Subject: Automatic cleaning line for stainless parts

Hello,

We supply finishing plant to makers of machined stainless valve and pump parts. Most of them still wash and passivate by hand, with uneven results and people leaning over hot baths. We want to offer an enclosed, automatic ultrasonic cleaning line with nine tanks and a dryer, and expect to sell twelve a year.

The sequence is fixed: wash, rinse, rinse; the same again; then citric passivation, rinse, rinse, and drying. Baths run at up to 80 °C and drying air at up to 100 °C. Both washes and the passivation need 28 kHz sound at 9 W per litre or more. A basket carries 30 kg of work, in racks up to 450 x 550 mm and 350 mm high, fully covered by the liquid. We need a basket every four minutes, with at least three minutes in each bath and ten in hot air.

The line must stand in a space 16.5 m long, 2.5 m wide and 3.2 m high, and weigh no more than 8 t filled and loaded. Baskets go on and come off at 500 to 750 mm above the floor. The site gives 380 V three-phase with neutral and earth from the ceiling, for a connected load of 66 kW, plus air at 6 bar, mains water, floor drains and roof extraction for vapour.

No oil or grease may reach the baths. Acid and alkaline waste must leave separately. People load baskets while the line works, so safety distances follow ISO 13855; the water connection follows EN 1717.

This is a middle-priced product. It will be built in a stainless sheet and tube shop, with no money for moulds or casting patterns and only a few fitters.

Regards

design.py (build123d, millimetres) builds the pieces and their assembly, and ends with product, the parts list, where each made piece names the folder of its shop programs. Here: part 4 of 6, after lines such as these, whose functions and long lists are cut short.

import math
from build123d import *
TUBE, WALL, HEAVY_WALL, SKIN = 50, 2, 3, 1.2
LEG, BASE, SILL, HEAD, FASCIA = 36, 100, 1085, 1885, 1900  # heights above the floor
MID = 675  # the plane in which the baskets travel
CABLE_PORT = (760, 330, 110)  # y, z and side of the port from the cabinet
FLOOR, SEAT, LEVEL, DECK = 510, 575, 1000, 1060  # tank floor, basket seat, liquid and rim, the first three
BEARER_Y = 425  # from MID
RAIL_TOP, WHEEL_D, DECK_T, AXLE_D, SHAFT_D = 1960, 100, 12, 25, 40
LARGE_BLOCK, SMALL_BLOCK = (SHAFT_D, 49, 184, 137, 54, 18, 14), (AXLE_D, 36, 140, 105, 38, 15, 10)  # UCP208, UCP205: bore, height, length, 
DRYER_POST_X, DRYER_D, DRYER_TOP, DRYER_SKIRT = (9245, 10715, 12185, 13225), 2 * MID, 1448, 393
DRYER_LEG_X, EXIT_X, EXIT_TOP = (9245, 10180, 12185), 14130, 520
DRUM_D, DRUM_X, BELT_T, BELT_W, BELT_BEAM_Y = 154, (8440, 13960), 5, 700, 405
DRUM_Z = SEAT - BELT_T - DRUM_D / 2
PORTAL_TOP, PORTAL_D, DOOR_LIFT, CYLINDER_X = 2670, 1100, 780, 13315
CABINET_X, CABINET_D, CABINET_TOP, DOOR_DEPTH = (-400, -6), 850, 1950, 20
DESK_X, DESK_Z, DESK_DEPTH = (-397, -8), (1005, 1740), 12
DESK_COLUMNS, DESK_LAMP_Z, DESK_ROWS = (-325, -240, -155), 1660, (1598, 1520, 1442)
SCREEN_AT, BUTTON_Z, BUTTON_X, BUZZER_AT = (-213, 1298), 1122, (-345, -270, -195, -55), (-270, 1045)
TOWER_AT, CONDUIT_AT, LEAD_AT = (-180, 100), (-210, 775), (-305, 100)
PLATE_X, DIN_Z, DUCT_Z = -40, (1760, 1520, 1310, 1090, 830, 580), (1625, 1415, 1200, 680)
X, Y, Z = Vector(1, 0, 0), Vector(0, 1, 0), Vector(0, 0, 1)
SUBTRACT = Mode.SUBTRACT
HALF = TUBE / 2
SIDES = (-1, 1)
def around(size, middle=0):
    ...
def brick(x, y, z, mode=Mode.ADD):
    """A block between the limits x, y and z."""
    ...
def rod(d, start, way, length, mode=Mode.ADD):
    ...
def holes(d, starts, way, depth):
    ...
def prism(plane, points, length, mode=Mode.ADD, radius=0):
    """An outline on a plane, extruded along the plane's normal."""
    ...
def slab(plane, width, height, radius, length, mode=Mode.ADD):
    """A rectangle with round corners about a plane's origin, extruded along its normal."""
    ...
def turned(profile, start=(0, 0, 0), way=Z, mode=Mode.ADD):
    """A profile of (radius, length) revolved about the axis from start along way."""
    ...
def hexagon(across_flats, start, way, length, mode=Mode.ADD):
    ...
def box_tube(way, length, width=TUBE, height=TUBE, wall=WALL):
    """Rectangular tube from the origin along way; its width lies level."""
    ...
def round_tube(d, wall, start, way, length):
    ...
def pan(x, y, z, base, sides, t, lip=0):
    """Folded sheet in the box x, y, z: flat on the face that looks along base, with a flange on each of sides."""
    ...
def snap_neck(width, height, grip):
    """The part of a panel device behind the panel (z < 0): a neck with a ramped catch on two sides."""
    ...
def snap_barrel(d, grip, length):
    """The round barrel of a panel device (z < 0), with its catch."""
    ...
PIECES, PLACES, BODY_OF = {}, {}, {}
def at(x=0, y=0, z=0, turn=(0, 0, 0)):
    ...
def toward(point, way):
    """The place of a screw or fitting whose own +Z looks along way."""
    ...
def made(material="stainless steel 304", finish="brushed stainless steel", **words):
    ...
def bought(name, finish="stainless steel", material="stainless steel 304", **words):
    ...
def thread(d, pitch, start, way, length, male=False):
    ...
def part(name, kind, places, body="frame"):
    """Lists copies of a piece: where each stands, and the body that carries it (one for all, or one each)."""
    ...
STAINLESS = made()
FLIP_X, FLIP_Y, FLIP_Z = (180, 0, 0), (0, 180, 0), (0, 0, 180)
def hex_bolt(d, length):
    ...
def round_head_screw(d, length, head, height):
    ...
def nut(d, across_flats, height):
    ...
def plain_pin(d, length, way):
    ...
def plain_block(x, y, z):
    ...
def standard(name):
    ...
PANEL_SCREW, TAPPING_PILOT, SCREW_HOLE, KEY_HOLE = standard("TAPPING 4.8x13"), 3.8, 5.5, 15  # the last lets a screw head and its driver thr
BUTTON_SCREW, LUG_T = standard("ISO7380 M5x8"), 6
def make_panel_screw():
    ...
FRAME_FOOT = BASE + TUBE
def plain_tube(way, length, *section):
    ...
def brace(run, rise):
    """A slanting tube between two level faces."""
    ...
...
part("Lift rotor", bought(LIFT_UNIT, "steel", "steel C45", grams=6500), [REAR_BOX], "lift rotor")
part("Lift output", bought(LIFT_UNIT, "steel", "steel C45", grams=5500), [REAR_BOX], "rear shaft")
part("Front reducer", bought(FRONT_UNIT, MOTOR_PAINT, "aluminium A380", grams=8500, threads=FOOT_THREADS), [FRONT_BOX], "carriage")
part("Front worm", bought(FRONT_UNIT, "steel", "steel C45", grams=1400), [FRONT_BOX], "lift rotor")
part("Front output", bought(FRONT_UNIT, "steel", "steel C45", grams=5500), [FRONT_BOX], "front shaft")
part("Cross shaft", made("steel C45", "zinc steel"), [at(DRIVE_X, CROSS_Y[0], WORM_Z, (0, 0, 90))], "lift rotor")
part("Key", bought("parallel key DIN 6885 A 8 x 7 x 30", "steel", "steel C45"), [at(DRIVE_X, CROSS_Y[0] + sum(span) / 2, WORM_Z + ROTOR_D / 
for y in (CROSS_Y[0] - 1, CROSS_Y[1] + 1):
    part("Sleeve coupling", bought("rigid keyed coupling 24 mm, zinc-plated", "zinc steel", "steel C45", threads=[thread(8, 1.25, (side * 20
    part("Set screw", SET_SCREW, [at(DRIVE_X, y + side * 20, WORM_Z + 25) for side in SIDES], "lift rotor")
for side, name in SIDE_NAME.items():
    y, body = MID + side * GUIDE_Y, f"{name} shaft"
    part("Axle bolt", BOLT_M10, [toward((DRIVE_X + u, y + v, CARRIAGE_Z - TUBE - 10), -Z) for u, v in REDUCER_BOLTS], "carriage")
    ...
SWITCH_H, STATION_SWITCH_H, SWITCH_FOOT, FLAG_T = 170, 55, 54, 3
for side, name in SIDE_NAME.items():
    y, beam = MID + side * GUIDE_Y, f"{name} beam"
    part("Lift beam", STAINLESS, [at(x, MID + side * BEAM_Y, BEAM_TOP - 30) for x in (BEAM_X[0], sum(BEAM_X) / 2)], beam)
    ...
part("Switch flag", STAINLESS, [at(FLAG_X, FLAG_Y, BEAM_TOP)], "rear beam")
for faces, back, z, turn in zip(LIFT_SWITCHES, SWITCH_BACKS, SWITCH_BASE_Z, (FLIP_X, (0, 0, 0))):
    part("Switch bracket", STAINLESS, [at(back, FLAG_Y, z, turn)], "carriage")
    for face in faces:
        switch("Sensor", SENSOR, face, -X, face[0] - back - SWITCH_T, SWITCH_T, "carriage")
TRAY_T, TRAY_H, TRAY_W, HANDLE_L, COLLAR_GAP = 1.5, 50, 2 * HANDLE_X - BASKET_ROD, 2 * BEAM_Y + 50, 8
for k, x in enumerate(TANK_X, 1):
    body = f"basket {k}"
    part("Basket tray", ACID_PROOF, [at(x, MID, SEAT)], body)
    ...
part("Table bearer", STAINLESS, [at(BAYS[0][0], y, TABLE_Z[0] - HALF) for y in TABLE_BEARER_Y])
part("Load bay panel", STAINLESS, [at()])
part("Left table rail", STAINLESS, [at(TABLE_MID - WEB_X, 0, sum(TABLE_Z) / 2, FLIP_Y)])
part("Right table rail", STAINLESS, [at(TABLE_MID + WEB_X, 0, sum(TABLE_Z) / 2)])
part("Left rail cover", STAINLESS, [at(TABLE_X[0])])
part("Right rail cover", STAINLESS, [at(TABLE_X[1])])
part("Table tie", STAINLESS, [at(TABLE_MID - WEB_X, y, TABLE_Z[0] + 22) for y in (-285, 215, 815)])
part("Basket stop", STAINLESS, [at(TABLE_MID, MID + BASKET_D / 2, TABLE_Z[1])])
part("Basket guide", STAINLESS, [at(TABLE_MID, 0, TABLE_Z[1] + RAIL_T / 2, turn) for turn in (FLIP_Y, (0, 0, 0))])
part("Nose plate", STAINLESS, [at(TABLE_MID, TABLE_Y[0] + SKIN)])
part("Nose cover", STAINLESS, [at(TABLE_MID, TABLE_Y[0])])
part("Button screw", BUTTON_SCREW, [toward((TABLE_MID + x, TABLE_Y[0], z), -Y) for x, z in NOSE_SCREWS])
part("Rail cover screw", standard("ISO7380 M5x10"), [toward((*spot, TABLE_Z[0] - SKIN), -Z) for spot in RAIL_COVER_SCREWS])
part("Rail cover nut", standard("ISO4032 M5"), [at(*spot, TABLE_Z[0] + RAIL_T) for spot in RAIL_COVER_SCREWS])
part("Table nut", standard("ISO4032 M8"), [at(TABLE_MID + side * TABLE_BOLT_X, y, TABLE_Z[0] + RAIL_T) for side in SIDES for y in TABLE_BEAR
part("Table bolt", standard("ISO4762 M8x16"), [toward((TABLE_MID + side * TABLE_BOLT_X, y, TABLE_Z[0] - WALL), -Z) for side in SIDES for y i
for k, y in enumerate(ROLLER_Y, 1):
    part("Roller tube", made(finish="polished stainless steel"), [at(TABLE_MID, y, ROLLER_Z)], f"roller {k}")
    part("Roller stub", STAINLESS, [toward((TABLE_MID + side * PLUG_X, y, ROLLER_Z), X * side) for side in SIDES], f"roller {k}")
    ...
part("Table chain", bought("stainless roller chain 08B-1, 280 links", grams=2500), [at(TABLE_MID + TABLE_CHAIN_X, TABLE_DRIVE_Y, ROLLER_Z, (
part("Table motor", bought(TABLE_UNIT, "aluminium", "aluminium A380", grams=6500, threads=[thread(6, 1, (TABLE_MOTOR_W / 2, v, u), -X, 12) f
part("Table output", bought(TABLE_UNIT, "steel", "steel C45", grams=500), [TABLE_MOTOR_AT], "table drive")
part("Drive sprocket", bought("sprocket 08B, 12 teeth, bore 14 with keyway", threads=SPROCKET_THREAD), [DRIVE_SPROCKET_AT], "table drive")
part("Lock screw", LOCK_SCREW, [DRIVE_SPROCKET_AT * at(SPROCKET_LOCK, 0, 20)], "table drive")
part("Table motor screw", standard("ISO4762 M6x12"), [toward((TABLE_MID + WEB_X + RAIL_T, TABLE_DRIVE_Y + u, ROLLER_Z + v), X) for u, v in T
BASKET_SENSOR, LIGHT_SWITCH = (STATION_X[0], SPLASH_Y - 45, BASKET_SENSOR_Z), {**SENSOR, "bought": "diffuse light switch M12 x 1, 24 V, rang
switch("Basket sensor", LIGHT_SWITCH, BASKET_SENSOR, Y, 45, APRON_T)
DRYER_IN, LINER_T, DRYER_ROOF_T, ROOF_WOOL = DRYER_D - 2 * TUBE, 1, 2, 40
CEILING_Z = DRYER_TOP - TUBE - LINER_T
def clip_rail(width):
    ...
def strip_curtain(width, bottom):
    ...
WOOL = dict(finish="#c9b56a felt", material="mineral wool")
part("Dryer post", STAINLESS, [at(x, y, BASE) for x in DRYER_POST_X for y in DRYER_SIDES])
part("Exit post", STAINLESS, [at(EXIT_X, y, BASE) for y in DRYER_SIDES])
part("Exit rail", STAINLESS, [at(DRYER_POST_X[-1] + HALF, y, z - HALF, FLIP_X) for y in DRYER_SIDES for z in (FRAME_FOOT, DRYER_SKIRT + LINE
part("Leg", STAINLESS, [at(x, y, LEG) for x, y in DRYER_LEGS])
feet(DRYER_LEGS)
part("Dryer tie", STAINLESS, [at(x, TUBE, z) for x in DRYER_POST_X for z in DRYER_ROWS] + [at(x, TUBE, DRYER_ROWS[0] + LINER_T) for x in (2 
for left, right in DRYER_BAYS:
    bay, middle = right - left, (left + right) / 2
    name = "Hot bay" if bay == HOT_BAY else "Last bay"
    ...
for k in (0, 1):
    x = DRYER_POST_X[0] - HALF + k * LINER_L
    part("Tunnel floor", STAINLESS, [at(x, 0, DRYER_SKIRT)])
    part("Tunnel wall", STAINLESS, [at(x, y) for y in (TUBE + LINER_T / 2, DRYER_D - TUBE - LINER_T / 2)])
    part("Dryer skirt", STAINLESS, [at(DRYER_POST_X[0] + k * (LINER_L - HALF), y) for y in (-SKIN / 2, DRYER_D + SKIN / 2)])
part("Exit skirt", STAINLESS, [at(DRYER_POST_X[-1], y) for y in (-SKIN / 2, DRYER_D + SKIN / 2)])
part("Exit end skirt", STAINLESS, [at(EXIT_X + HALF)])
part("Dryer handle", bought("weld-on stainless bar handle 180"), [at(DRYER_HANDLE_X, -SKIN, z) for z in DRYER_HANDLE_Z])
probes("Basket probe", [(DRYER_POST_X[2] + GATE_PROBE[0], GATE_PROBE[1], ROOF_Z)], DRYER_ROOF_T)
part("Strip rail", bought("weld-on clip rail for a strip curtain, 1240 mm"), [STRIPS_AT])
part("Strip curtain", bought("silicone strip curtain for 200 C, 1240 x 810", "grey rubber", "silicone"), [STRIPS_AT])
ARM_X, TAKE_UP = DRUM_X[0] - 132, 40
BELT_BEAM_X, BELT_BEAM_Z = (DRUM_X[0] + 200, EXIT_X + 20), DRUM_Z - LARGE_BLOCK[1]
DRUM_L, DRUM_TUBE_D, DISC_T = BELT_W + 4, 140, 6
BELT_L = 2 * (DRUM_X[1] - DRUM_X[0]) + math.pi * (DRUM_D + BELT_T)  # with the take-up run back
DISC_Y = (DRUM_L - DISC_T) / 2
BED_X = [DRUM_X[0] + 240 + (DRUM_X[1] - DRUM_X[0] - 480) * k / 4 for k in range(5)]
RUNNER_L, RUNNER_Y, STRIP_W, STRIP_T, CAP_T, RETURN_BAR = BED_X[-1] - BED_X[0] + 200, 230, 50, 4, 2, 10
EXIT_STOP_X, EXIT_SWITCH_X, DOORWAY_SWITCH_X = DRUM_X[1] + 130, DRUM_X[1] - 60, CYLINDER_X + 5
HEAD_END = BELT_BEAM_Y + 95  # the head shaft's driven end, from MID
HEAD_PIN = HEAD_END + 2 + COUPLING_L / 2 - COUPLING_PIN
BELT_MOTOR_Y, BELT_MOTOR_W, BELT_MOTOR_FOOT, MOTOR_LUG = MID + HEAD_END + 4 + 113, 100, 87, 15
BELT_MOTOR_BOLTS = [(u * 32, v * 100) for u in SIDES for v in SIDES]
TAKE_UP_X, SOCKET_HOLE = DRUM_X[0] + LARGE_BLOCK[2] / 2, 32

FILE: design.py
def make_return_runner():
    return plain_block((0, RUNNER_L), around(20), (0, RETURN_BAR))


def make_wear_strip():
    return plain_block((0, RUNNER_L), around(STRIP_W), (0, STRIP_T))


def make_wear_cap():
    """Clips over a wear strip's edges, so that the mesh never rubs on steel. Its closed end hooks on against the belt's drag; the other is free to grow."""
    edge, top = STRIP_W / 2, STRIP_T + CAP_T
    half = [(edge + CAP_T, top), (edge + CAP_T, -3), (edge + 0.5, -3), (edge - 0.6, 0), (edge, 0), (edge, STRIP_T)]
    with BuildPart() as cap:
        prism(Plane.YZ, [*half, *((-y, z) for y, z in reversed(half))], RUNNER_L)
        brick((-CAP_T, 0), around(2 * (edge + CAP_T)), (-3, top))
    return cap.part


def make_drum_tube():
    with BuildPart() as tube:
        round_tube(DRUM_TUBE_D, 2, (0, -DRUM_L / 2, 0), Y, DRUM_L)
    return tube.part


def make_drum_lagging():
    """Friction 0.5 over half a turn: 100 N in the slack run drive 400 N."""
    with BuildPart() as lagging:
        round_tube(DRUM_D, (DRUM_D - DRUM_TUBE_D) / 2, (0, -DRUM_L / 2, 0), Y, DRUM_L)
    return lagging.part


def make_drum_disc():
    with BuildPart() as disc:
        rod(DRUM_TUBE_D - 4.4, (0, -DISC_T / 2, 0), Y, DISC_T)
        holes(SHAFT_D + 0.4, [(0, -DISC_T / 2, 0)], Y, DISC_T)
    return disc.part


def make_tail_shaft():
    with BuildPart() as shaft:
        rod(SHAFT_D, (0, -BELT_BEAM_Y - 30, 0), Y, 2 * BELT_BEAM_Y + 60)
    return shaft.part


def make_head_shaft():
    with BuildPart() as shaft:
        rod(SHAFT_D, (0, -BELT_BEAM_Y - 30, 0), Y, BELT_BEAM_Y + 30 + HEAD_END)
        holes(PIN_SEAT, [(-SHAFT_D / 2, HEAD_PIN, 0)], X, SHAFT_D)
    return shaft.part


def make_mesh_belt():
    """The woven mesh is drawn as a band."""
    span = DRUM_X[1] - DRUM_X[0]
    with BuildPart() as belt:
        with BuildSketch(Plane.XZ):
            with Locations((span / 2, 0)):
                SlotCenterToCenter(span, DRUM_D + 2 * BELT_T)
                SlotCenterToCenter(span, DRUM_D, mode=SUBTRACT)
        extrude(amount=BELT_W / 2, both=True)
    return belt.part


def make_belt_motor_plate():
    with BuildPart() as plate:
        brick((DRUM_X[1] - EXIT_X - 10, EXIT_X - DRUM_X[1] - 35), around(108), (0, DECK_T))
        holes(10, [(v, u, 0) for u, v in BELT_MOTOR_BOLTS], Z, DECK_T)
    return plate.part


def make_belt_motor():
    with BuildPart() as case:
        worm_case(BELT_MOTOR_FOOT, 75, BELT_MOTOR_W, 130, 330, 116)
        holes(SHAFT_D + 0.1, [(BELT_MOTOR_W / 2, 0, 0)], -X, BELT_MOTOR_W - 8)
        brick(around(BELT_MOTOR_W), around(230), (-BELT_MOTOR_FOOT, MOTOR_LUG - BELT_MOTOR_FOOT))
        holes(11, [(*spot, -BELT_MOTOR_FOOT) for spot in BELT_MOTOR_BOLTS], Z, MOTOR_LUG)
    return case.part


def make_belt_output():
    return worm_output(SHAFT_D, 10 - BELT_MOTOR_W / 2, 113, BELT_MOTOR_W, 116, [((57, 113), 12)])


def make_beam_bolt():
    return hex_bolt(14, 40)


def make_beam_nut():
    return nut(14, 21, 12.8)


def make_take_up_bolt():
    return hex_bolt(10, 70)


def make_take_up_nut():
    return nut(10, 16, 5)


def make_take_up_lug():
    with BuildPart() as lug:
        brick((0, 10), around(40), (0, 28))
        holes(10, [(0, 0, 12)], X, 10)
    return lug.part


BELT_UNIT = "motor 380 V 0.4 kW with double worm reducer 600:1"
BELT_MOTOR_AT = at(DRUM_X[1], BELT_MOTOR_Y, DRUM_Z, (0, 0, -90))
BELT_PLATE_Z = DRUM_Z - BELT_MOTOR_FOOT - DECK_T
part("Belt beam", STAINLESS, [at(BELT_BEAM_X[0], MID + side * BELT_BEAM_Y, BELT_BEAM_Z - HALF) for side in SIDES])
part("Bed tie", STAINLESS, [at(x, MID - BELT_BEAM_Y - HALF, BELT_BEAM_Z + 30) for x in BED_X])
for y in around(2 * RUNNER_Y, MID):
    part("Bed runner", STAINLESS, [at(BED_X[0] - 100, y, BELT_BEAM_Z + 90)])
    part("Return runner", STAINLESS, [at(BED_X[0] - 100, y, BELT_BEAM_Z - TUBE)])
    strips = [at(BED_X[0] - 100, y, BELT_BEAM_Z + 120), at(BED_X[-1] + 100, y, BELT_BEAM_Z - TUBE + RETURN_BAR, FLIP_Z)]
    part("Wear strip", STAINLESS, strips)
    part("Wear cap", bought(f"clip-on wear profile with one closed end for bar {STRIP_W} x {STRIP_T}, {RUNNER_L:.0f} mm", "white plastic", "PTFE", grams=1500), strips)
for x, name in zip(DRUM_X, ("Tail", "Head")):
    body = f"{name.lower()} drum"
    part(f"{name} shaft", STAINLESS, [at(x, MID, DRUM_Z)], body)
    part("Drum tube", STAINLESS, [at(x, MID, DRUM_Z)], body)
    part("Drum lagging", bought(f"rubber lagging 7 mm for 130 C, {DRUM_TUBE_D} x {DRUM_L}", "black rubber", "rubber EPDM"), [at(x, MID, DRUM_Z)], body)
    part("Drum disc", STAINLESS, [at(x, MID + side * DISC_Y, DRUM_Z) for side in SIDES], body)
    for side in SIDES:
        y = MID + side * BELT_BEAM_Y
        block = at(x, y, DRUM_Z, (0, 0, -90 * side))
        part("Block housing", LARGE_HOUSING, [block])
        part("Block insert", LARGE_INSERT, [block], body)
        lock_screw(block, LARGE_BLOCK, body)
        washers = [at(x + u * LARGE_BLOCK[3] / 2, y, BELT_BEAM_Z + LARGE_BLOCK[5]) for u in SIDES]
        part("Block washer", BLOCK_WASHER, washers)
        part("Beam bolt", standard("ISO4017 M14x40"), [washer * at(z=WASHER_T) for washer in washers])
        part("Beam nut", standard("ISO4032 M14"), [toward((x + u * LARGE_BLOCK[3] / 2, y, BELT_BEAM_Z - HEAVY_WALL), -Z) for u in SIDES])
part("Take up lug", STAINLESS, [at(TAKE_UP_X + 10, MID + side * BELT_BEAM_Y, BELT_BEAM_Z) for side in SIDES])
part("Take up arm", STAINLESS, [at(ARM_X, MID + side * BELT_BEAM_Y, BELT_BEAM_Z) for side in SIDES])
for name, size, x in (("Take up bolt", "ISO4017 M10x70", 70), ("Take up nut", "ISO4035 M10", 20)):
    part(name, standard(size), [toward((TAKE_UP_X + x, MID + side * BELT_BEAM_Y, BELT_BEAM_Z + 12), X) for side in SIDES])
part("Nip guard", STAINLESS, [at(x, MID + side * (DRUM_L / 2 + 6), DRUM_Z, turn) for x, turn in zip(DRUM_X, (FLIP_Z, (0, 0, 0))) for side in SIDES])
part("Exit stop", STAINLESS, [at(EXIT_STOP_X, MID, BELT_BEAM_Z)])
# The probe in the last roof holds the belt until the door is up. The door shuts only while the doorway switch is clear.
# The exit switch holds the belt and lights the exit lamp; the basket's tail is then 90 past the door.
EXIT_SWITCH_Y = MID + BELT_BEAM_Y + HALF + SWITCH_FOOT
EXIT_SENSORS = [Vector(x, EXIT_SWITCH_Y - SWITCH_T - 25, SEAT + TRAY_H / 2) for x in (DOORWAY_SWITCH_X, EXIT_SWITCH_X)]
for face in EXIT_SENSORS:
    part("Switch bracket", STAINLESS, [at(face.X, EXIT_SWITCH_Y, face.Z - SWITCH_H, (0, 0, -90))])
    switch("Basket sensor", LIGHT_SWITCH, face, Y, 25, SWITCH_T)
part("Mesh belt", bought(f"stainless wire mesh belt {BELT_W} mm, spliced to {BELT_L / 1000:.2f} m", grams=50000), [at(DRUM_X[0], MID, DRUM_Z)])
part("Belt motor plate", STAINLESS, [at(DRUM_X[1], BELT_MOTOR_Y, BELT_PLATE_Z)])
part("Belt motor", bought(BELT_UNIT, MOTOR_PAINT, "aluminium A380", grams=17000), [BELT_MOTOR_AT])
part("Belt output", bought(BELT_UNIT, "steel", "steel C45", grams=3500), [BELT_MOTOR_AT], "head drum")
part("Axle bolt", BOLT_M10, [at(DRUM_X[1] + v, BELT_MOTOR_Y + u, BELT_PLATE_Z + DECK_T + MOTOR_LUG) for u, v in BELT_MOTOR_BOLTS])
part("Shaft coupling", PIECES["Shaft coupling"], [Plane((DRUM_X[1], MID + HEAD_END + 2 + COUPLING_L / 2, DRUM_Z), x_dir=Z, z_dir=-Y).location], "head drum")
part("Cross pin", CROSS_PIN, [toward((DRUM_X[1] - HUB_D / 2, MID + HEAD_PIN, DRUM_Z), X)], "head drum")


# ---------------------------------------------------------------- dryer door with its portal and air cylinder

PORTAL_X, PORTAL_Y, GATE_Z, BRACE_FOOT = DRYER_POST_X[-1], PORTAL_D / 2, SEAT + 5, 240
GATE_FOOT = GATE_Z + 330  # under it hangs the strips' rail, 30 high, so the door's steel stops 305 above the belt: room for a head (ISO 13854)
GUIDE_W, GUIDE_H, GATE_T = 30, 25, 24
CYLINDER_TOP, CYLINDER_L, ROD_OUT, ROD_THREAD = PORTAL_TOP, DOOR_LIFT + 106, 37, 32  # ISO 15552, bore 50

ROD_SHOULDER, LOWER_PORT = -CYLINDER_L - ROD_OUT - DOOR_LIFT, Vector(32.5, 0, 18 - CYLINDER_L)  # from the cylinder's top
LUG_Z = CYLINDER_TOP + ROD_SHOULDER - 20  # between two nuts, which set the door's gap over the belt
CYLINDER_BOLTS = [(u * 23.25, v * 23.25) for u in SIDES for v in SIDES]  # ISO 15552, bore 50
BRACE_RUN, BRACE_RISE = PORTAL_Y - BRACE_FOOT - TUBE - 40, PORTAL_TOP - TUBE - DRYER_TOP
VALVE_X, VALVE_Y = CYLINDER_X - 10, 75
REGULATOR_AT, REGULATOR_SCREWS = (PORTAL_X + HALF + SKIN, 1230, 1250), [Vector(0, side * 32, 38) for side in SIDES]
EXIT_STOP_BUTTON = Vector(35, -30, -30)  # on the exit box's far side


def make_portal_post():
    return plain_tube(Z, PORTAL_TOP - TUBE - DRYER_TOP)


def make_portal_bar():
    return plain_tube(Y, PORTAL_D)


def make_tunnel_end():  # closes the tunnel beside the door
    with BuildPart() as sheet:
        brick((0, SKIN), (PORTAL_D, DRYER_D), (GATE_Z, DRYER_TOP))
        holes(TAPPING_PILOT, [Vector(0, *REGULATOR_AT[1:]) + spot for spot in REGULATOR_SCREWS], X, SKIN)
    return sheet.part


def make_end_wool():
    with BuildPart() as board:
        brick((-20, 0), (PORTAL_D, DRYER_D - TUBE - LINER_T), (GATE_Z, CEILING_Z))
        holes(8, [Vector(0, *REGULATOR_AT[1:]) + spot for spot in REGULATOR_SCREWS], -X, 20)
    return board.part


def make_air_regulator():
    with BuildPart() as unit:
        brick((0, 3), around(84), (0, 50))
        brick((0, 50), around(40), around(40))
        turned([(0, -110), (12, -110), (18, -95), (18, 20), (14, 20), (14, 70), (0, 70)], (28, 0, 0))
        rod(14, (28, 0, 0), Y, 55)  # coupling for the building's air
        holes(SCREW_HOLE, REGULATOR_SCREWS, X, 3)
    return unit.part


def make_portal_brace():
    return brace(BRACE_RUN, BRACE_RISE)


def make_gate_guide():
    with BuildPart() as guide:
        pan((0, GUIDE_W), (0, GUIDE_H), (0, PORTAL_TOP - TUBE - GATE_Z), -Y, (-X, X), 2)
    return guide.part


def make_gate():
    with BuildPart() as gate:
        pan((0, GATE_T), around(PORTAL_D - 10), (0, DRYER_TOP - GATE_FOOT), X, (-Y, Y, -Z, Z), SKIN)
    return gate.part


def make_gate_wool():
    return plain_block((GATE_T - SKIN - 20, GATE_T - SKIN), around(PORTAL_D - 16), (3, DRYER_TOP - GATE_FOOT - 3))


def make_gate_rail():
    return clip_rail(PORTAL_D - 20)


def make_gate_strips():
    """Close the gap between the door's steel and the belt, and give way to a hand."""
    return strip_curtain(PORTAL_D - 20, GATE_Z - GATE_FOOT)


def make_gate_lug():
    reach = CYLINDER_X - PORTAL_X - HALF - 3 - GATE_T
    with BuildPart() as lug:
        prism(Plane.XY, [(-reach, -60), (22, -22), (22, 22), (-reach, 60)], 8)
        holes(17, [(0, 0, 0)], Z, 8)
    return lug.part


def make_cylinder_plate():
    with BuildPart() as plate:
        brick((PORTAL_X - HALF - CYLINDER_X, 40), (-50, 110), (0, 10))
        holes(9, [(*spot, 0) for spot in CYLINDER_BOLTS], Z, 10)
        holes(6, [(VALVE_X - CYLINDER_X + side * 20, VALVE_Y, 0) for side in SIDES], Z, 10)
    return plate.part


def make_gate_cylinder():
    with BuildPart() as barrel:
        rod(58, (0, 0, 0), -Z, CYLINDER_L)
        for z in (-35, -CYLINDER_L):
            slab(Plane.XY.offset(z), 65, 65, 6, 35)
        holes(50, [(0, 0, -40)], -Z, DOOR_LIFT + 30)
        holes(20.1, [(0, 0, -CYLINDER_L)], Z, 50)
        holes(13.2, [LOWER_PORT], -X, 12)  # G1/4
        holes(8, [(*spot, 0) for spot in CYLINDER_BOLTS], -Z, 18)
    return barrel.part


def make_gate_piston():
    bottom = -40 - DOOR_LIFT - 30
    with BuildPart() as piston:
        turned([(0, bottom + 30), (24.95, bottom + 30), (24.95, bottom), (10, bottom), (10, ROD_SHOULDER), (8, ROD_SHOULDER), (8, ROD_SHOULDER - ROD_THREAD), (0, ROD_SHOULDER - ROD_THREAD)])
    return piston.part


def make_gate_nut():
    return nut(16, 24, 8)


def make_gate_valve():
    with BuildPart() as valve:
        brick(around(56), around(22), (0, 10))
        brick(around(26), around(22), (0, 80))
        holes(6.6, [(side * 20, 0, 0) for side in SIDES], Z, 10)
    return valve.part


def make_holding_valve():
    with BuildPart() as valve:
        turned([(0, -9), (6.6, -9), (6.6, 0), (12, 0), (12, 25), (16, 25), (16, 60), (0, 60)])
    return valve.part


def make_exit_box():
    with BuildPart() as box:
        slab(Plane.XZ, 70, 110, 5, 60)
        brick(around(70 - 2 * SKIN), (-58.5, -2), around(104), SUBTRACT)
        holes(22.5, [EXIT_STOP_BUTTON], -X, SKIN)
        holes(22.5, [(0, -60, 0)], Y, 2)
        holes(10, [(0, -30, 50)], Z, 5)
    return box.part


# Air only lifts the door. The cylinder's upper port is open through a silencer, so the door shuts by its weight alone, 120 N, slowed by the valve's throttle.
# The holding valve in the lower port is open only while the safety circuit is closed: at a stop, or without power, the door stays where it is.
CYLINDER = "air cylinder ISO 15552, bore 50, stroke 780, with two reed switches"
EXIT_BOX_AT = (PORTAL_X + 38, 0, 1370)
part("Portal post", STAINLESS, [at(PORTAL_X, y, DRYER_TOP) for y in (HALF, PORTAL_D - HALF)])
part("Tunnel end", STAINLESS, [at(PORTAL_X + HALF)])
part("End wool", bought("foil-faced mineral wool board 20 mm, 200 x 820", grams=330, **WOOL), [at(PORTAL_X + HALF)])
part("Portal bar", STAINLESS, [at(PORTAL_X, 0, PORTAL_TOP - HALF)])
part("Portal brace", STAINLESS, [leaning((PORTAL_X, PORTAL_Y + side * BRACE_FOOT, DRYER_TOP), Y * side, BRACE_RUN, BRACE_RISE) for side in SIDES])
part("Gate guide", STAINLESS, [at(PORTAL_X + HALF, 0, GATE_Z), at(PORTAL_X + HALF + GUIDE_W, PORTAL_D, GATE_Z, FLIP_Z)])
part("Gate", STAINLESS, [at(PORTAL_X + HALF + 3, PORTAL_Y, GATE_FOOT)], "gate")
part("Gate wool", bought("foil-faced mineral wool board 20 mm, 1084 x 532", grams=1170, **WOOL), [at(PORTAL_X + HALF + 3, PORTAL_Y, GATE_FOOT)], "gate")
part("Gate rail", bought("weld-on clip rail for a strip curtain, 1080 mm"), [at(PORTAL_X + HALF + 11, PORTAL_Y, GATE_FOOT)], "gate")
part("Gate strips", bought("silicone strip curtain for 200 C, 1080 x 327", "grey rubber", "silicone"), [at(PORTAL_X + HALF + 11, PORTAL_Y, GATE_FOOT)], "gate")
part("Gate lug", STAINLESS, [at(CYLINDER_X, PORTAL_Y, LUG_Z)], "gate")
part("Gate nut", standard("ISO4035 M16x1.5"), [toward((CYLINDER_X, PORTAL_Y, z), -Z) for z in (LUG_Z + 16, LUG_Z)], "gate")
part("Cylinder plate", STAINLESS, [at(CYLINDER_X, PORTAL_Y, CYLINDER_TOP)])
part("Gate cylinder", bought(CYLINDER, "aluminium", "aluminium 6063-T6", grams=3200, threads=[*(thread(8, 1.25, (*spot, 0), -Z, 18) for spot in CYLINDER_BOLTS), thread(13.2, 1.34, LOWER_PORT, -X, 12)]),
     [at(CYLINDER_X, PORTAL_Y, CYLINDER_TOP)])
part("Gate piston", bought(CYLINDER, "chrome", "steel C45", grams=2300, threads=[thread(16, 1.5, (0, 0, ROD_SHOULDER), -Z, ROD_THREAD, male=True)]), [at(CYLINDER_X, PORTAL_Y, CYLINDER_TOP)], "gate")
part("Flange screw", standard("ISO4762 M8x25"), [at(CYLINDER_X + u, PORTAL_Y + v, CYLINDER_TOP + 10) for u, v in CYLINDER_BOLTS])
part("Gate valve", bought("direct-acting 3/2 solenoid valve 24 V 3 W with exhaust throttle", "black plastic", "aluminium A380", grams=220), [at(VALVE_X, PORTAL_Y + VALVE_Y, CYLINDER_TOP + 10)])
HOLDING_VALVE_AT = Vector(CYLINDER_X, PORTAL_Y, CYLINDER_TOP) + LOWER_PORT
part("Holding valve", bought("direct-acting 2/2 solenoid valve G1/4, 24 V 3 W, shut without power", "black plastic", "aluminium A380", grams=160, threads=[thread(13.2, 1.34, (0, 0, 0), -Z, 9, male=True)]), [toward(HOLDING_VALVE_AT, X)])
part("Bushing screw", standard("ISO4762 M6x20"), [at(VALVE_X + side * 20, PORTAL_Y + VALVE_Y, CYLINDER_TOP + 20) for side in SIDES])
part("Air regulator", bought("filter regulator G1/4, set to 1.5 bar, with shut-off, check valve and coupling", "aluminium", "aluminium A380", grams=350), [at(*REGULATOR_AT)])
part("Dryer screw", PANEL_SCREW, [toward(Vector(REGULATOR_AT) + X * 3 + spot, X) for spot in REGULATOR_SCREWS])
part("Exit box", bought("stainless push-button box, two holes", grams=350), [at(*EXIT_BOX_AT)])


# ---------------------------------------------------------------- control cabinet

CABINET_T, CABINET_FLOOR_T = 2, 3
CABINET_Z = (FRAME_FOOT + CABINET_FLOOR_T, CABINET_TOP - CABINET_T)
CABINET_LEFT = CABINET_X[0] - DOOR_DEPTH
CABINET_DOOR_W, CABINET_DOOR_H, CABINET_HINGE_Z, LOCK_OUT = CABINET_D / 2 - 26, CABINET_TOP - FRAME_FOOT - 16, (305, 1100, 1795), 355
FAN_Z, FAN_X, FAN_CUT, FAN_DEPTH = (640, 1700), -220, 223, 100
SHELL_LIP, LINTEL_H, LIP_T, MULLION_D, MULLION_LUG = 45, 27, 3, 20, 94
MULLION_Z, MULLION_SCREWS = (CABINET_Z[0] + LINTEL_H + 2, CABINET_Z[1] - LINTEL_H - 2), (CABINET_Z[0] + MULLION_LUG / 2, CABINET_Z[1] - MULLION_LUG / 2)
MULLION_BACK = CABINET_X[0] + LIP_T + MULLION_D
CONTROLLERS = [(x, z) for z in DESK_ROWS for x in DESK_COLUMNS][:8]
SCREEN, SCREEN_NECK = (275, 205), (258, 190)
DESK_Y = -DESK_DEPTH
PLATE_Y, PLATE_SPAN = (140, 800), (430, 1890)
DIN_Y, DIN_SCREWS, DUCT_SCREWS = (160, 740), (170, 730), (200, 700)
BOARD_INPUTS, BOARD_OUTPUTS, BOARD_EDGE = (-31.5, 26.5), (-26, 0, 26), 29  # terminals: 24 V and PLC above; lift brake, traverse brake and door valve below
BOARD, BOARD_AT, BOARD_HOLES = (100, 70), (650, 965), [(u * 45, v * 30) for u in SIDES for v in SIDES]


def make_cabinet_sill():
    return plain_tube(X, -CABINET_LEFT)


def make_cabinet_tie():
    return plain_tube(Y, CABINET_D - 2 * TUBE)


def make_cabinet_floor():
    with BuildPart() as floor:
        brick(CABINET_X, (0, CABINET_D), (0, CABINET_FLOOR_T))
    return floor.part


def make_cabinet_shell():
    with BuildPart() as shell:
        pan(CABINET_X, (0, CABINET_D), CABINET_Z, X, (-Y, Y), CABINET_T, lip=SHELL_LIP)
        brick((DESK_X[0] + 18, DESK_X[1] - 18), (0, CABINET_T), (DESK_Z[0] + 20, DESK_Z[1] - 20), SUBTRACT)
        slab(Plane((CABINET_X[1], *CABLE_PORT[:2]), z_dir=-X), CABLE_PORT[2], CABLE_PORT[2], 10, CABINET_T, SUBTRACT)
        for z in FAN_Z:
            brick(around(FAN_CUT + 0.4, FAN_X), (CABINET_D - CABINET_T, CABINET_D), around(FAN_CUT + 0.4, z), SUBTRACT)
    return shell.part


def make_cabinet_top():
    with BuildPart() as top:
        brick((CABINET_LEFT - 4, CABINET_X[1]), (0, CABINET_D), (0, CABINET_T))  # it sheds drips over the doors
        for d, spot in ((22.5, TOWER_AT), (63.5, CONDUIT_AT), (12.5, LEAD_AT)):
            holes(d, [(*spot, 0)], Z, CABINET_T)
    return top.part


def make_cabinet_lintel():
    """Carries the shell's lips on along the top and the bottom, for the doors' gaskets."""
    return plain_block((0, CABINET_T), (SHELL_LIP, CABINET_D - SHELL_LIP), (0, LINTEL_H))


def make_cabinet_gasket():
    """Drawn as the shut door squeezes it."""
    with BuildPart() as gasket:
        for inset, mode in ((4, Mode.ADD), (18, SUBTRACT)):
            brick((-4 - CABINET_DOOR_W + inset, -4 - inset), (HINGE_OUT - DOOR_DEPTH + DOOR_T, HINGE_OUT), around(CABINET_DOOR_H - 2 * inset), mode)
    return gasket.part


def make_front_cabinet_door():
    return door(CABINET_DOOR_W, CABINET_DOOR_H)


def make_rear_cabinet_door():
    return door(CABINET_DOOR_W, CABINET_DOOR_H, LOCK_OUT)


def make_door_lip():
    """Reaches from the front door behind the rear one, so that one lock holds both."""
    with BuildPart() as lip:
        brick((0, LIP_T), around(30), around(CABINET_DOOR_H - 50))
    return lip.part


def make_cabinet_mullion():
    """Stands behind the doors' seam and takes the lock's cam; it unscrews for work on the mounting plate."""
    with BuildPart() as mullion:
        box_tube(Z, MULLION_Z[1] - MULLION_Z[0], MULLION_D, TUBE)
        for d, x in ((KEY_HOLE, -MULLION_D / 2), (SCREW_HOLE, MULLION_D / 2 - WALL)):
            holes(d, [(x, 0, z - MULLION_Z[0]) for z in MULLION_SCREWS], X, WALL)
    return mullion.part


def make_mullion_lug():
    with BuildPart() as lug:
        brick((0, LUG_T), around(TUBE), around(MULLION_LUG))
        holes(5, [(0, 0, 0)], X, LUG_T)
    return lug.part


LOCK_GRIP = MULLION_BACK - CABINET_LEFT


def make_door_lock():
    with BuildPart() as lock:
        add(flush_pull(DOOR_T))
        rod(20, (0, 0, -14), -Z, LOCK_GRIP - 14)
        holes(8.1, [(0, 0, 0)], -Z, LOCK_GRIP)
    return lock.part


def make_lock_cam():
    with BuildPart() as cam:
        turned([(0, -LOCK_GRIP - 1), (4, -LOCK_GRIP - 1), (4, -12.9), (8, -12.9), (8, -4), (0, -4)])
        slab(Plane((-14, 0, -LOCK_GRIP - 0.1)), 46, 18, 4, -3)
        brick(around(8), around(2), (-9, -4), SUBTRACT)  # for the key
    return cam.part


def make_document_pocket():
    with BuildPart() as pocket:
        brick(around(290), (-4, 0), around(218))
        brick(around(270), (-4, -2), around(198), SUBTRACT)
    return pocket.part


def make_operator_panel():
    with BuildPart() as panel:
        pan(DESK_X, (DESK_Y, 0), DESK_Z, -Y, (-X, X, -Z, Z), SKIN)
        buttons = [(x, DESK_LAMP_Z) for x in DESK_COLUMNS] + [(x, BUTTON_Z) for x in BUTTON_X] + [BUZZER_AT]
        holes(22.5, [(x, DESK_Y, z) for x, z in buttons], Y, SKIN)  # IEC 60947-5-1
        for x, z in CONTROLLERS:
            brick(around(45.2, x), (DESK_Y, DESK_Y + SKIN), around(45.2, z), SUBTRACT)  # IEC 61554
        brick(around(SCREEN_NECK[0] + 0.4, SCREEN_AT[0]), (DESK_Y, DESK_Y + SKIN), around(SCREEN_NECK[1] + 0.4, SCREEN_AT[1]), SUBTRACT)
    return panel.part


def panel_device(head, grip=SKIN):
    """A 22 mm lamp or button; head is its profile in front of the panel."""
    with BuildPart() as device:
        snap_barrel(22.1, grip, 48)
        turned([(0, 0), *head])
    return device.part


LENS = [(14.5, 0), (14.5, 4), (12, 5), (12, 11), (8, 14), (0, 15)]
BUTTON = [(14.5, 0), (14.5, 9), (12, 10), (11, 10), (11, 12), (0, 12)]


def make_amber_lamp():
    return panel_device(LENS)


def make_green_lamp():
    return panel_device(LENS)


def make_red_lamp():
    return panel_device(LENS)


def make_exit_lamp():
    return panel_device([(20, 0), (20, 30), (14, 42), (0, 45)], 1.5)


def make_start_button():
    return panel_device(BUTTON)


def make_mode_switch():
    return panel_device([(17, 0), (17, 7), (9, 8), (7, 24), (0, 24)])


def make_reset_button():
    return panel_device(BUTTON)


def make_stop_button():
    return panel_device([(14.5, 0), (14.5, 10), (9, 10), (9, 18), (20, 18), (20, 26), (13, 31), (0, 32)])


def make_buzzer():
    return panel_device([(15, 0), (15, 12), (4, 12), (4, 9), (0, 9)])


def make_temperature_controller():
    with BuildPart() as controller:
        slab(Plane.XY, 48, 48, 2, 8)
        snap_neck(44.8, 44.8, SKIN)
        brick(around(44), around(44), (-75, 0))
        brick(around(40), (-2, 19), (7, 8), SUBTRACT)
        with Locations((0, -14, 8)):
            with GridLocations(10, 0, 4, 1):
                Box(7, 6, 2)
    return controller.part


def make_controller_display():
    with BuildPart() as display:
        brick(around(40), (-2, 19), (7, 8))
    return display.part


def make_touch_panel():
    with BuildPart() as case:
        slab(Plane.XY, *SCREEN, 8, 7)
        snap_neck(*SCREEN_NECK, SKIN)
        brick(around(SCREEN_NECK[0] - 4), around(SCREEN_NECK[1] - 4), (-40, 0))
        brick(around(228), around(132), (5, 7), SUBTRACT)
    return case.part


def make_touch_glass():
    with BuildPart() as glass:
        brick(around(228), around(132), (5, 6))
    return glass.part


def make_tower_base():
    with BuildPart() as base:
        snap_barrel(22.1, CABINET_T, 15)
        turned([(0, 0), (22, 0), (22, 6), (9, 10), (9, 65), (26, 72), (26, 190), (0, 190)])
    return base.part


def make_tower_green():
    return plain_pin(52, 62, Z)


def make_tower_red():
    with BuildPart() as tier:
        turned([(0, 0), (26, 0), (26, 54), (22, 60), (0, 60)])
    return tier.part


def make_conduit_fitting():
    return cable_entry(63.1, 52, 22, CABINET_T)


def make_lead_grommet():
    return cable_entry(12.1, 6, 4, CABINET_T)


def make_port_grommet():
    return square_grommet(CABLE_PORT[2], CABINET_T - CABINET_X[1])


def make_junction_box():
    with BuildPart() as box:
        slab(Plane.XY, 70, 45, 5, 22)
    return box.part


def filter_grille(depth):
    with BuildPart() as grille:
        slab(Plane.XY, 250, 250, 5, 8)
        snap_neck(FAN_CUT, FAN_CUT, CABINET_T)
        brick(around(FAN_CUT - 4), around(FAN_CUT - 4), (-depth, 0))
        holes(205, [(0, 0, 0)], -Z, depth)
        for k in range(-7, 8):
            brick(around(200), around(9, 13 * k), (0, 8), SUBTRACT)
    return grille.part


def make_filter_fan():
    return filter_grille(FAN_DEPTH)


def make_outlet_filter():
    return filter_grille(20)


part("Cabinet sill", STAINLESS, [at(CABINET_LEFT, y, BASE + HALF) for y in (HALF, CABINET_D - HALF)])
part("Cabinet tie", STAINLESS, [at(CABINET_LEFT + HALF, TUBE, BASE + HALF)])
part("Leg", STAINLESS, [at(CABINET_LEFT + HALF, 650, LEG)])
feet([(CABINET_LEFT + HALF, 650)])
part("Cabinet floor", STAINLESS, [at(z=FRAME_FOOT)])
part("Cabinet shell", STAINLESS, [at()])
part("Cabinet top", STAINLESS, [at(z=CABINET_Z[1])])
part("Cabinet lintel", STAINLESS, [at(CABINET_X[0], 0, z) for z in (CABINET_Z[0], CABINET_Z[1] - LINTEL_H)])
CABINET_PINS = [(CABINET_X[0] - HINGE_OUT, y) for y in (20, CABINET_D - 20)]
LOCK = bought("flush cabinet lock 110 x 38 with key and quarter-turn cam", "black paint", "zinc")
hang("Front cabinet door", "front cabinet door", CABINET_PINS[0], (0, 0, -90), CABINET_HINGE_Z)
LOCK_AT = hang("Rear cabinet door", "rear cabinet door", CABINET_PINS[1], (180, 0, -90), CABINET_HINGE_Z, LOCK_OUT)

for name in ("Front cabinet door", "Rear cabinet door"):
    part("Cabinet gasket", bought("self-adhesive EPDM foam gasket 14 x 25, squeezed to 18", "black rubber", "foam"), PLACES[name], name.lower())
part("Door lip", STAINLESS, [at(CABINET_X[0], CABINET_D / 2, (CABINET_HINGE_Z[0] + CABINET_HINGE_Z[-1]) / 2)], "front cabinet door")
part("Door lock", LOCK, [LOCK_AT], "rear cabinet door")
part("Lock cam", LOCK, [LOCK_AT], "cabinet lock")
part("Cabinet mullion", STAINLESS, [at(MULLION_BACK - MULLION_D / 2, CABINET_D / 2, MULLION_Z[0])])
part("Mullion lug", STAINLESS, [at(MULLION_BACK, CABINET_D / 2, z) for z in MULLION_SCREWS])
part("Button screw", BUTTON_SCREW, [toward((MULLION_BACK - WALL, CABINET_D / 2, z), -X) for z in MULLION_SCREWS])
part("Document pocket", bought("self-adhesive document pocket A4", "#8f9bc4 plastic", "PVC"), [at(CABINET_LEFT, 250, z, (0, 0, -90)) for z in (1470, 1692)], "front cabinet door")
part("Operator panel", STAINLESS, [at()])


def on_desk(name, what, finish, spots, grams=40):
    part(name, bought(what, finish, "PC V0", grams=grams), [at(x, DESK_Y, z, FACING_FRONT) for x, z in spots])


for x, colour, finish in zip(DESK_COLUMNS, ("Amber", "Green", "Red"), ("#e89a1c plastic", "#2fd06a plastic", "#e8322a plastic")):
    on_desk(f"{colour} lamp", f"pilot lamp 22 mm 24 V, {colour.lower()}", finish, [(x, DESK_LAMP_Z)])
on_desk("Start button", "lit push button 22 mm 24 V, green", "#2fd06a plastic", [(BUTTON_X[0], BUTTON_Z)])
on_desk("Mode switch", "selector switch 22 mm 24 V", "black plastic", [(BUTTON_X[1], BUTTON_Z)])
on_desk("Reset button", "push button 22 mm 24 V, amber", "#e89a1c plastic", [(BUTTON_X[2], BUTTON_Z)])
on_desk("Stop button", "emergency stop button 22 mm, two break contacts", "#d8222a plastic", [(BUTTON_X[3], BUTTON_Z)], 70)
part("Stop button", PIECES["Stop button"], [toward(Vector(EXIT_BOX_AT) + EXIT_STOP_BUTTON, X)])
on_desk("Buzzer", "panel buzzer 22 mm 24 V", "black plastic", [BUZZER_AT])
on_desk("Temperature controller", "temperature controller 48 x 48, 24 V", "dark grey plastic", CONTROLLERS, 140)
on_desk("Controller display", "temperature controller 48 x 48, 24 V", "#e0304a plastic", CONTROLLERS, 5)
on_desk("Touch panel", "touch panel 10 inch, 24 V 10 W", "black plastic", [SCREEN_AT], 1100)
on_desk("Touch glass", "touch panel 10 inch, 24 V 10 W", "#e6f2ff plastic", [SCREEN_AT], 100)
part("Exit lamp", bought("signal lamp 22 mm 24 V, amber", "#f08a24 plastic", "PC V0", grams=60), [at(EXIT_BOX_AT[0], -60, EXIT_BOX_AT[2], FACING_FRONT)])
for name, finish, z in (("Tower base", "light grey plastic", 0), ("Tower green", "#2fd06a plastic", 190), ("Tower red", "#b8241e plastic", 252)):
    part(name, bought("tower light 50 mm 24 V, red and green", finish, "PC V0", grams=120), [at(*TOWER_AT, CABINET_TOP + z)])
part("Conduit fitting", bought("snap-in conduit fitting 63", "black plastic", "PA6"), [at(*CONDUIT_AT, CABINET_TOP)])
part("Lead grommet", bought("snap-in grommet 12", "black plastic", "PA6"), [at(*LEAD_AT, CABINET_TOP)])
part("Port grommet", bought("cable grommet 110 x 110", "black rubber", "rubber EPDM"), [at(0, *CABLE_PORT[:2])])
part("Junction box", bought("self-adhesive junction box 70 x 45", "light grey plastic", "ABS V0", grams=50), [at(-85, 100, CABINET_TOP)])
part("Filter fan", bought("filter fan 24 V 30 W, 230 m3/h", "light grey plastic", "ABS V0", grams=1800), [at(FAN_X, CABINET_D, FAN_Z[0], (-90, 0, 0))])
part("Outlet filter", bought("outlet filter 250", "light grey plastic", "ABS V0", grams=450), [at(FAN_X, CABINET_D, FAN_Z[1], (-90, 0, 0))])


# ---------------------------------------------------------------- switchgear on the mounting plate

DIN_W, DIN_H = 35, 7.5  # EN 60715
PLATE_T, TERMINAL_H, TERMINAL_D = 2, 100, 75


def make_mounting_plate():
    with BuildPart() as plate:
        pan((PLATE_X, CABINET_X[1] - CABINET_T), PLATE_Y, PLATE_SPAN, -X, (-Y, Y), PLATE_T)
        holes(TAPPING_PILOT, [(PLATE_X, y, z) for y in DIN_SCREWS for z in DIN_Z] + [(PLATE_X, y, z) for y in DUCT_SCREWS for z in DUCT_Z], X, PLATE_T)
        holes(3.4, [(PLATE_X, BOARD_AT[0] + u, BOARD_AT[1] + v) for u, v in BOARD_HOLES], X, PLATE_T)
    return plate.part


def make_din_rail():
    half = [(12.5, 1), (12.5, DIN_H), (DIN_W / 2, DIN_H), (DIN_W / 2, DIN_H - 1), (13.5, DIN_H - 1), (13.5, 0)]
    with BuildPart() as rail:
        prism(Plane.YZ.offset(-DIN_Y[1]), [*half, *((-y, z) for y, z in reversed(half))], DIN_Y[1] - DIN_Y[0])
        holes(SCREW_HOLE, [(-y, 0, 0) for y in DIN_SCREWS], Z, 1)
    return rail.part


def make_wiring_duct():
    with BuildPart() as duct:
        brick((-DIN_Y[1], -DIN_Y[0]), around(40), (0, 60))
        brick((-DIN_Y[1], -DIN_Y[0]), around(36), (2, 60), SUBTRACT)
        holes(SCREW_HOLE, [(-y, 0, 0) for y in DUCT_SCREWS], Z, 2)
    return duct.part


def din_device(width, height, depth, nose=45):
    """A case with a raised front, whose foot clips over both lips of the rail."""
    lip = DIN_W / 2
    with BuildPart() as case:
        brick(around(width), around(height), (DIN_H, 0.75 * depth))
        brick(around(width), around(nose), (DIN_H, depth))
        for side in SIDES:
            prism(Plane.YZ.offset(-width / 2), [(side * y, z) for y, z in ((lip + 0.1, DIN_H), (lip + 0.1, DIN_H - 1), (lip - 0.5, DIN_H - 1), (lip + 0.5, 3), (lip + 2, 3), (lip + 2, DIN_H))], width)
    return case.part


def make_main_breaker():
    return din_device(105, 165, 95, 60)


def make_power_supply():
    return din_device(86, 125, 115, 110)


def make_safety_relay():
    return din_device(45, 100, 115, 70)


def make_drive_contactor():
    return din_device(55, 120, 110)


def make_branch_breaker():
    return din_device(53, 82, 76)


def make_contactor():
    return din_device(45, 78, 90)


def make_motor_starter():
    return din_device(45, 120, 100)


def make_earth_stud():
    with BuildPart() as stud:
        turned([(0, 0), (11, 0), (11, 3), (4, 3), (4, 16), (0, 16)])
        hexagon(13, (0, 0, 3), Z, 6.8)
    return stud.part


def make_controller():
    return din_device(320, 90, 85, 60)


def make_inverter():
    return din_device(85, 150, 140, 130)


def make_terminal_strip():
    return din_device(500, TERMINAL_H, TERMINAL_D, 40)


def make_interface_board():
    with BuildPart() as board:
        brick(around(BOARD[0]), around(BOARD[1]), (0, 1.6))
        holes(3.2, [(*spot, 0) for spot in BOARD_HOLES], Z, 1.6)
    return board.part


def make_board_spacer():
    with BuildPart() as spacer:
        hexagon(5.5, (0, 0, 0), Z, 10)
        rod(3, (0, 0, 0), -Z, 6)
        holes(3, [(0, 0, 10)], -Z, 7)
    return spacer.part


def make_board_nut():
    return nut(3, 5.5, 2.4)


def make_board_screw():
    return round_head_screw(3, 6, 5.6, 2.4)


def make_plate_screw():
    return make_panel_screw()


def on_plate(y, z, out=0):
    """A place on the mounting plate: Z toward the doors, Y up."""
    return Plane((PLATE_X - out, y, z), x_dir=-Y, z_dir=-X).location


part("Mounting plate", STAINLESS, [at()])
part("Din rail", bought("DIN rail 35 x 7.5, 580 mm", "zinc steel", "steel DC01"), [on_plate(0, z) for z in DIN_Z])
part("Wiring duct", bought("wiring duct 40 x 60, 580 mm", "grey plastic", "PVC"), [on_plate(0, z) for z in DUCT_Z])
part("Plate screw", PANEL_SCREW, [on_plate(y, z, 1) for y in DIN_SCREWS for z in DIN_Z] + [on_plate(y, z, 2) for y in DUCT_SCREWS for z in DUCT_Z])
BREAKER_Y, CONTACTOR_Y, INVERTER_Y = [210 + 54 * k for k in range(10)], [205 + 46 * k for k in range(8)], [230 + 100 * k for k in range(4)]
CONTROL_BREAKER_Y, STARTERS = (655, 709), [(CONTACTOR_Y[-1] + 46 * k, 2) for k in range(1, 5)] + [(715, 4)]
STOP_RELAY_Y, GUARD_RELAY_Y, TRANSFER_CONTACTOR_Y, SOUND_CONTACTOR_Y = 260, 205, 630, [580 + 46 * k for k in range(3)]
SWITCHGEAR = [  # name, what it is, finish, grams, rail, places along the rail
    ("Main breaker", "moulded-case breaker with earth-leakage trip 400 V 160 A", "dark grey plastic", 2200, 0, [450]),
    ("Power supply", "power supply 24 V 20 A", "aluminium", 1600, 0, [580]),
    ("Safety relay", "safety relay 24 V, two channels", "yellow plastic", 300, 0, [STOP_RELAY_Y, GUARD_RELAY_Y]),
    ("Drive contactor", "contactor 400 V 40 A, coil 24 V", "dark grey plastic", 850, 0, [330]),
    ("Drive contactor", "contactor 400 V 40 A, coil 24 V", "dark grey plastic", 850, 4, [TRANSFER_CONTACTOR_Y]),
    ("Branch breaker", "circuit breaker 400 V, three poles", "white plastic", 350, 1, BREAKER_Y),
    ("Branch breaker", "circuit breaker 400 V, three poles", "white plastic", 350, 0, CONTROL_BREAKER_Y),
    *(("Motor starter", "motor starter 400 V with overload trip 0.5 to 2 A, coil 24 V", "dark grey plastic", 600, rail, [y]) for y, rail in STARTERS),
    ("Contactor", "contactor 400 V 18 A, coil 24 V", "dark grey plastic", 350, 2, CONTACTOR_Y),
    ("Contactor", "contactor 400 V 18 A, coil 24 V", "dark grey plastic", 350, 3, SOUND_CONTACTOR_Y),
    ("Controller", "PLC 24 V, 48 inputs, 32 outputs, four Pt100 inputs, RS-485", "dark grey plastic", 1100, 3, [360]),
    ("Inverter", "frequency inverter 380 V 1.5 kW", "black plastic", 1400, 4, INVERTER_Y),
    ("Terminal strip", "terminal strip 400 V, 96 three-level blocks, 288 ways with earth terminals", "grey plastic", 2200, 5, [450]),
]
for name, what, finish, grams, rail, spots in SWITCHGEAR:
    part(name, bought(what, finish, "PA6-GF30 V0", grams=grams), [on_plate(y, DIN_Z[rail]) for y in spots])
EARTH_STUDS = [  # body, place, way
    ("frame", (PLATE_X, 770, DIN_Z[-1]), -X), ("frame", (TUBE, MID + BEARER_Y, 300), X), ("frame", (DRYER_POST_X[1] - 250, DRYER_D + SKIN, 250), Y),
    *((f"{name} cabinet door", (CABINET_LEFT + DOOR_T, pin[1] - side * 110, 620), X) for (side, name), pin in zip(SIDE_NAME.items(), CABINET_PINS))]
for body, spot, way in EARTH_STUDS:
    part("Earth stud", bought("weld-on earth stud M8 with foot, nut and toothed washer"), [toward(spot, way)], body)
part("Interface board", made("FR4", "green"), [on_plate(*BOARD_AT, 10)])
part("Board spacer", bought("hexagon spacer M3 x 10, male and female", "brass", "brass C360", threads=[thread(3, 0.5, (0, 0, 0), -Z, 6, male=True), thread(3, 0.5, (0, 0, 10), -Z, 7)]),
     [on_plate(BOARD_AT[0] + u, BOARD_AT[1] + v) for u, v in BOARD_HOLES])
part("Board nut", standard("ISO4032 M3"), [toward((PLATE_X + PLATE_T, BOARD_AT[0] + u, BOARD_AT[1] + v), X) for u, v in BOARD_HOLES])
part("Board screw", standard("ISO7045 M3x6"), [on_plate(BOARD_AT[0] + u, BOARD_AT[1] + v, 11.6) for u, v in BOARD_HOLES])


# ---------------------------------------------------------------- cables and hoses
#
# Rail 380 V 3~ + N + PE, 100 A of 160: conduit, main breaker with earth-leakage trip, 50 mm2 to the middle of the row of ten branch breakers, 16 mm2 from there
#   to each side; two more breakers are beside it.
#   One -> drive contactor -> inverters of the infeed 0.7 A and the dryer belt 1.2 A (4 x 1.5 mm2), and on through the transfer contactor
#     -> inverters of the lift 3.7 A and the traverse 2.0 A (7 x 1.5 mm2: three phases, earth, two cores for the brake, one spare).
#   Eight -> contactors -> six pairs of bath heaters 9.1 A and two air heaters 13.7 A (4 x 2.5 mm2), each behind its controller.
#   One -> five motor starters -> three pumps 0.6 A, two blowers 1.5 A.
#   One -> three contactors, one for each wash tank and phase -> two generators of 5.5 A each -> a shielded lead each to twenty transducers.
#   One -> the power supply.
# Rail 24 V, 13 A of 20: PLC, touch panel, controllers, coils, safety relays, light curtain, lamps, fan, interface board.
#   Interface board -> lift brake 1.1 A, traverse brake 0.8 A, door valve 0.13 A; it and the holding valve are fed through both safety relays.
#   PLC inputs <- eight travel switches, four basket switches, the door's reed switches, twelve level switches, buttons, both safety relays.
#   PLC outputs -> the inverters (RS-485) and the coils of all starters and contactors: it times the ultrasound, and stops heat, sound and pump on a low level.
#     While the sound runs, it keeps one bath's pair of heaters off in turn.
#   Eight Pt100 probes go to the controllers, and those of the three cold rinses to the PLC.
#   Both stop buttons -> stop relay: drive contactor and all coils drop out, both brakes close, the dryer door stays.
#   Light curtain, and the eight switches of sashes and doors in series -> guard relay: the transfer contactor drops out, both brakes close, the dryer door stays.
# The 64 field cables have some 240 cores.
# Earth: a core in each power cable, and a wire to a stud on the mounting plate, each cabinet door, the frame and the dryer.
# Each cable is drawn as one sheath for all its cores, without its plug or ferrules, and the carriage's loop without its drag chain

CABLES = []
LANE_PITCH, LANES = 11, 8
TERMINAL_X, TERMINAL_Z = PLATE_X - 25, DIN_Z[-1] - TERMINAL_H / 2


def cable(d, *points, finish="black rubber"):
    """Each point is (place, heading), with its body first if that isn't the frame."""
    CABLES.append({"d": d, "finish": finish, "through": [[p[0] if len(p) == 3 else "frame", tuple(p[-2]), tuple(Vector(p[-1]).normalized())] for p in points]})


def link(start, end, way, body="frame"):
    """A short lead from one switch's plug to the next; both look along way."""
    along = (end - start).normalized()
    cable(5, (body, start, way), (body, start + (way + along) * 20, along), (body, end + (way - along) * 20, along), (body, end, -way), finish="grey plastic")


def from_cabinet():
    """The next free lane from the terminal strip through the cable port; also its two offsets in the bundle."""
    lane = sum(c["through"][0][1][2] == TERMINAL_Z for c in CABLES)
    a, b = (LANE_PITCH * (k - (LANES - 1) / 2) for k in divmod(lane, LANES))
    y, z = CABLE_PORT[0] + a, CABLE_PORT[1] + b
    return [((TERMINAL_X, 210 + 7.5 * lane, TERMINAL_Z), -Z), ((-150, 400 + 4 * lane, 430), (-1, 1, -0.3)), ((-200 + b, y - 60, z + 30), (0, 1, -0.5)), ((-70, y, z), X), ((20, y, z), X)], a, b


def up_the_riser():
    points, a, b = from_cabinet()
    x, y, z = RISER[0] - a, RISER[1] - b, CABLE_PORT[1] + b
    return [*points, ((x, 900, z), Y), ((x, 1260, z), Y), ((x, y, SHELF_Z[1] + 10), Z)], x, y
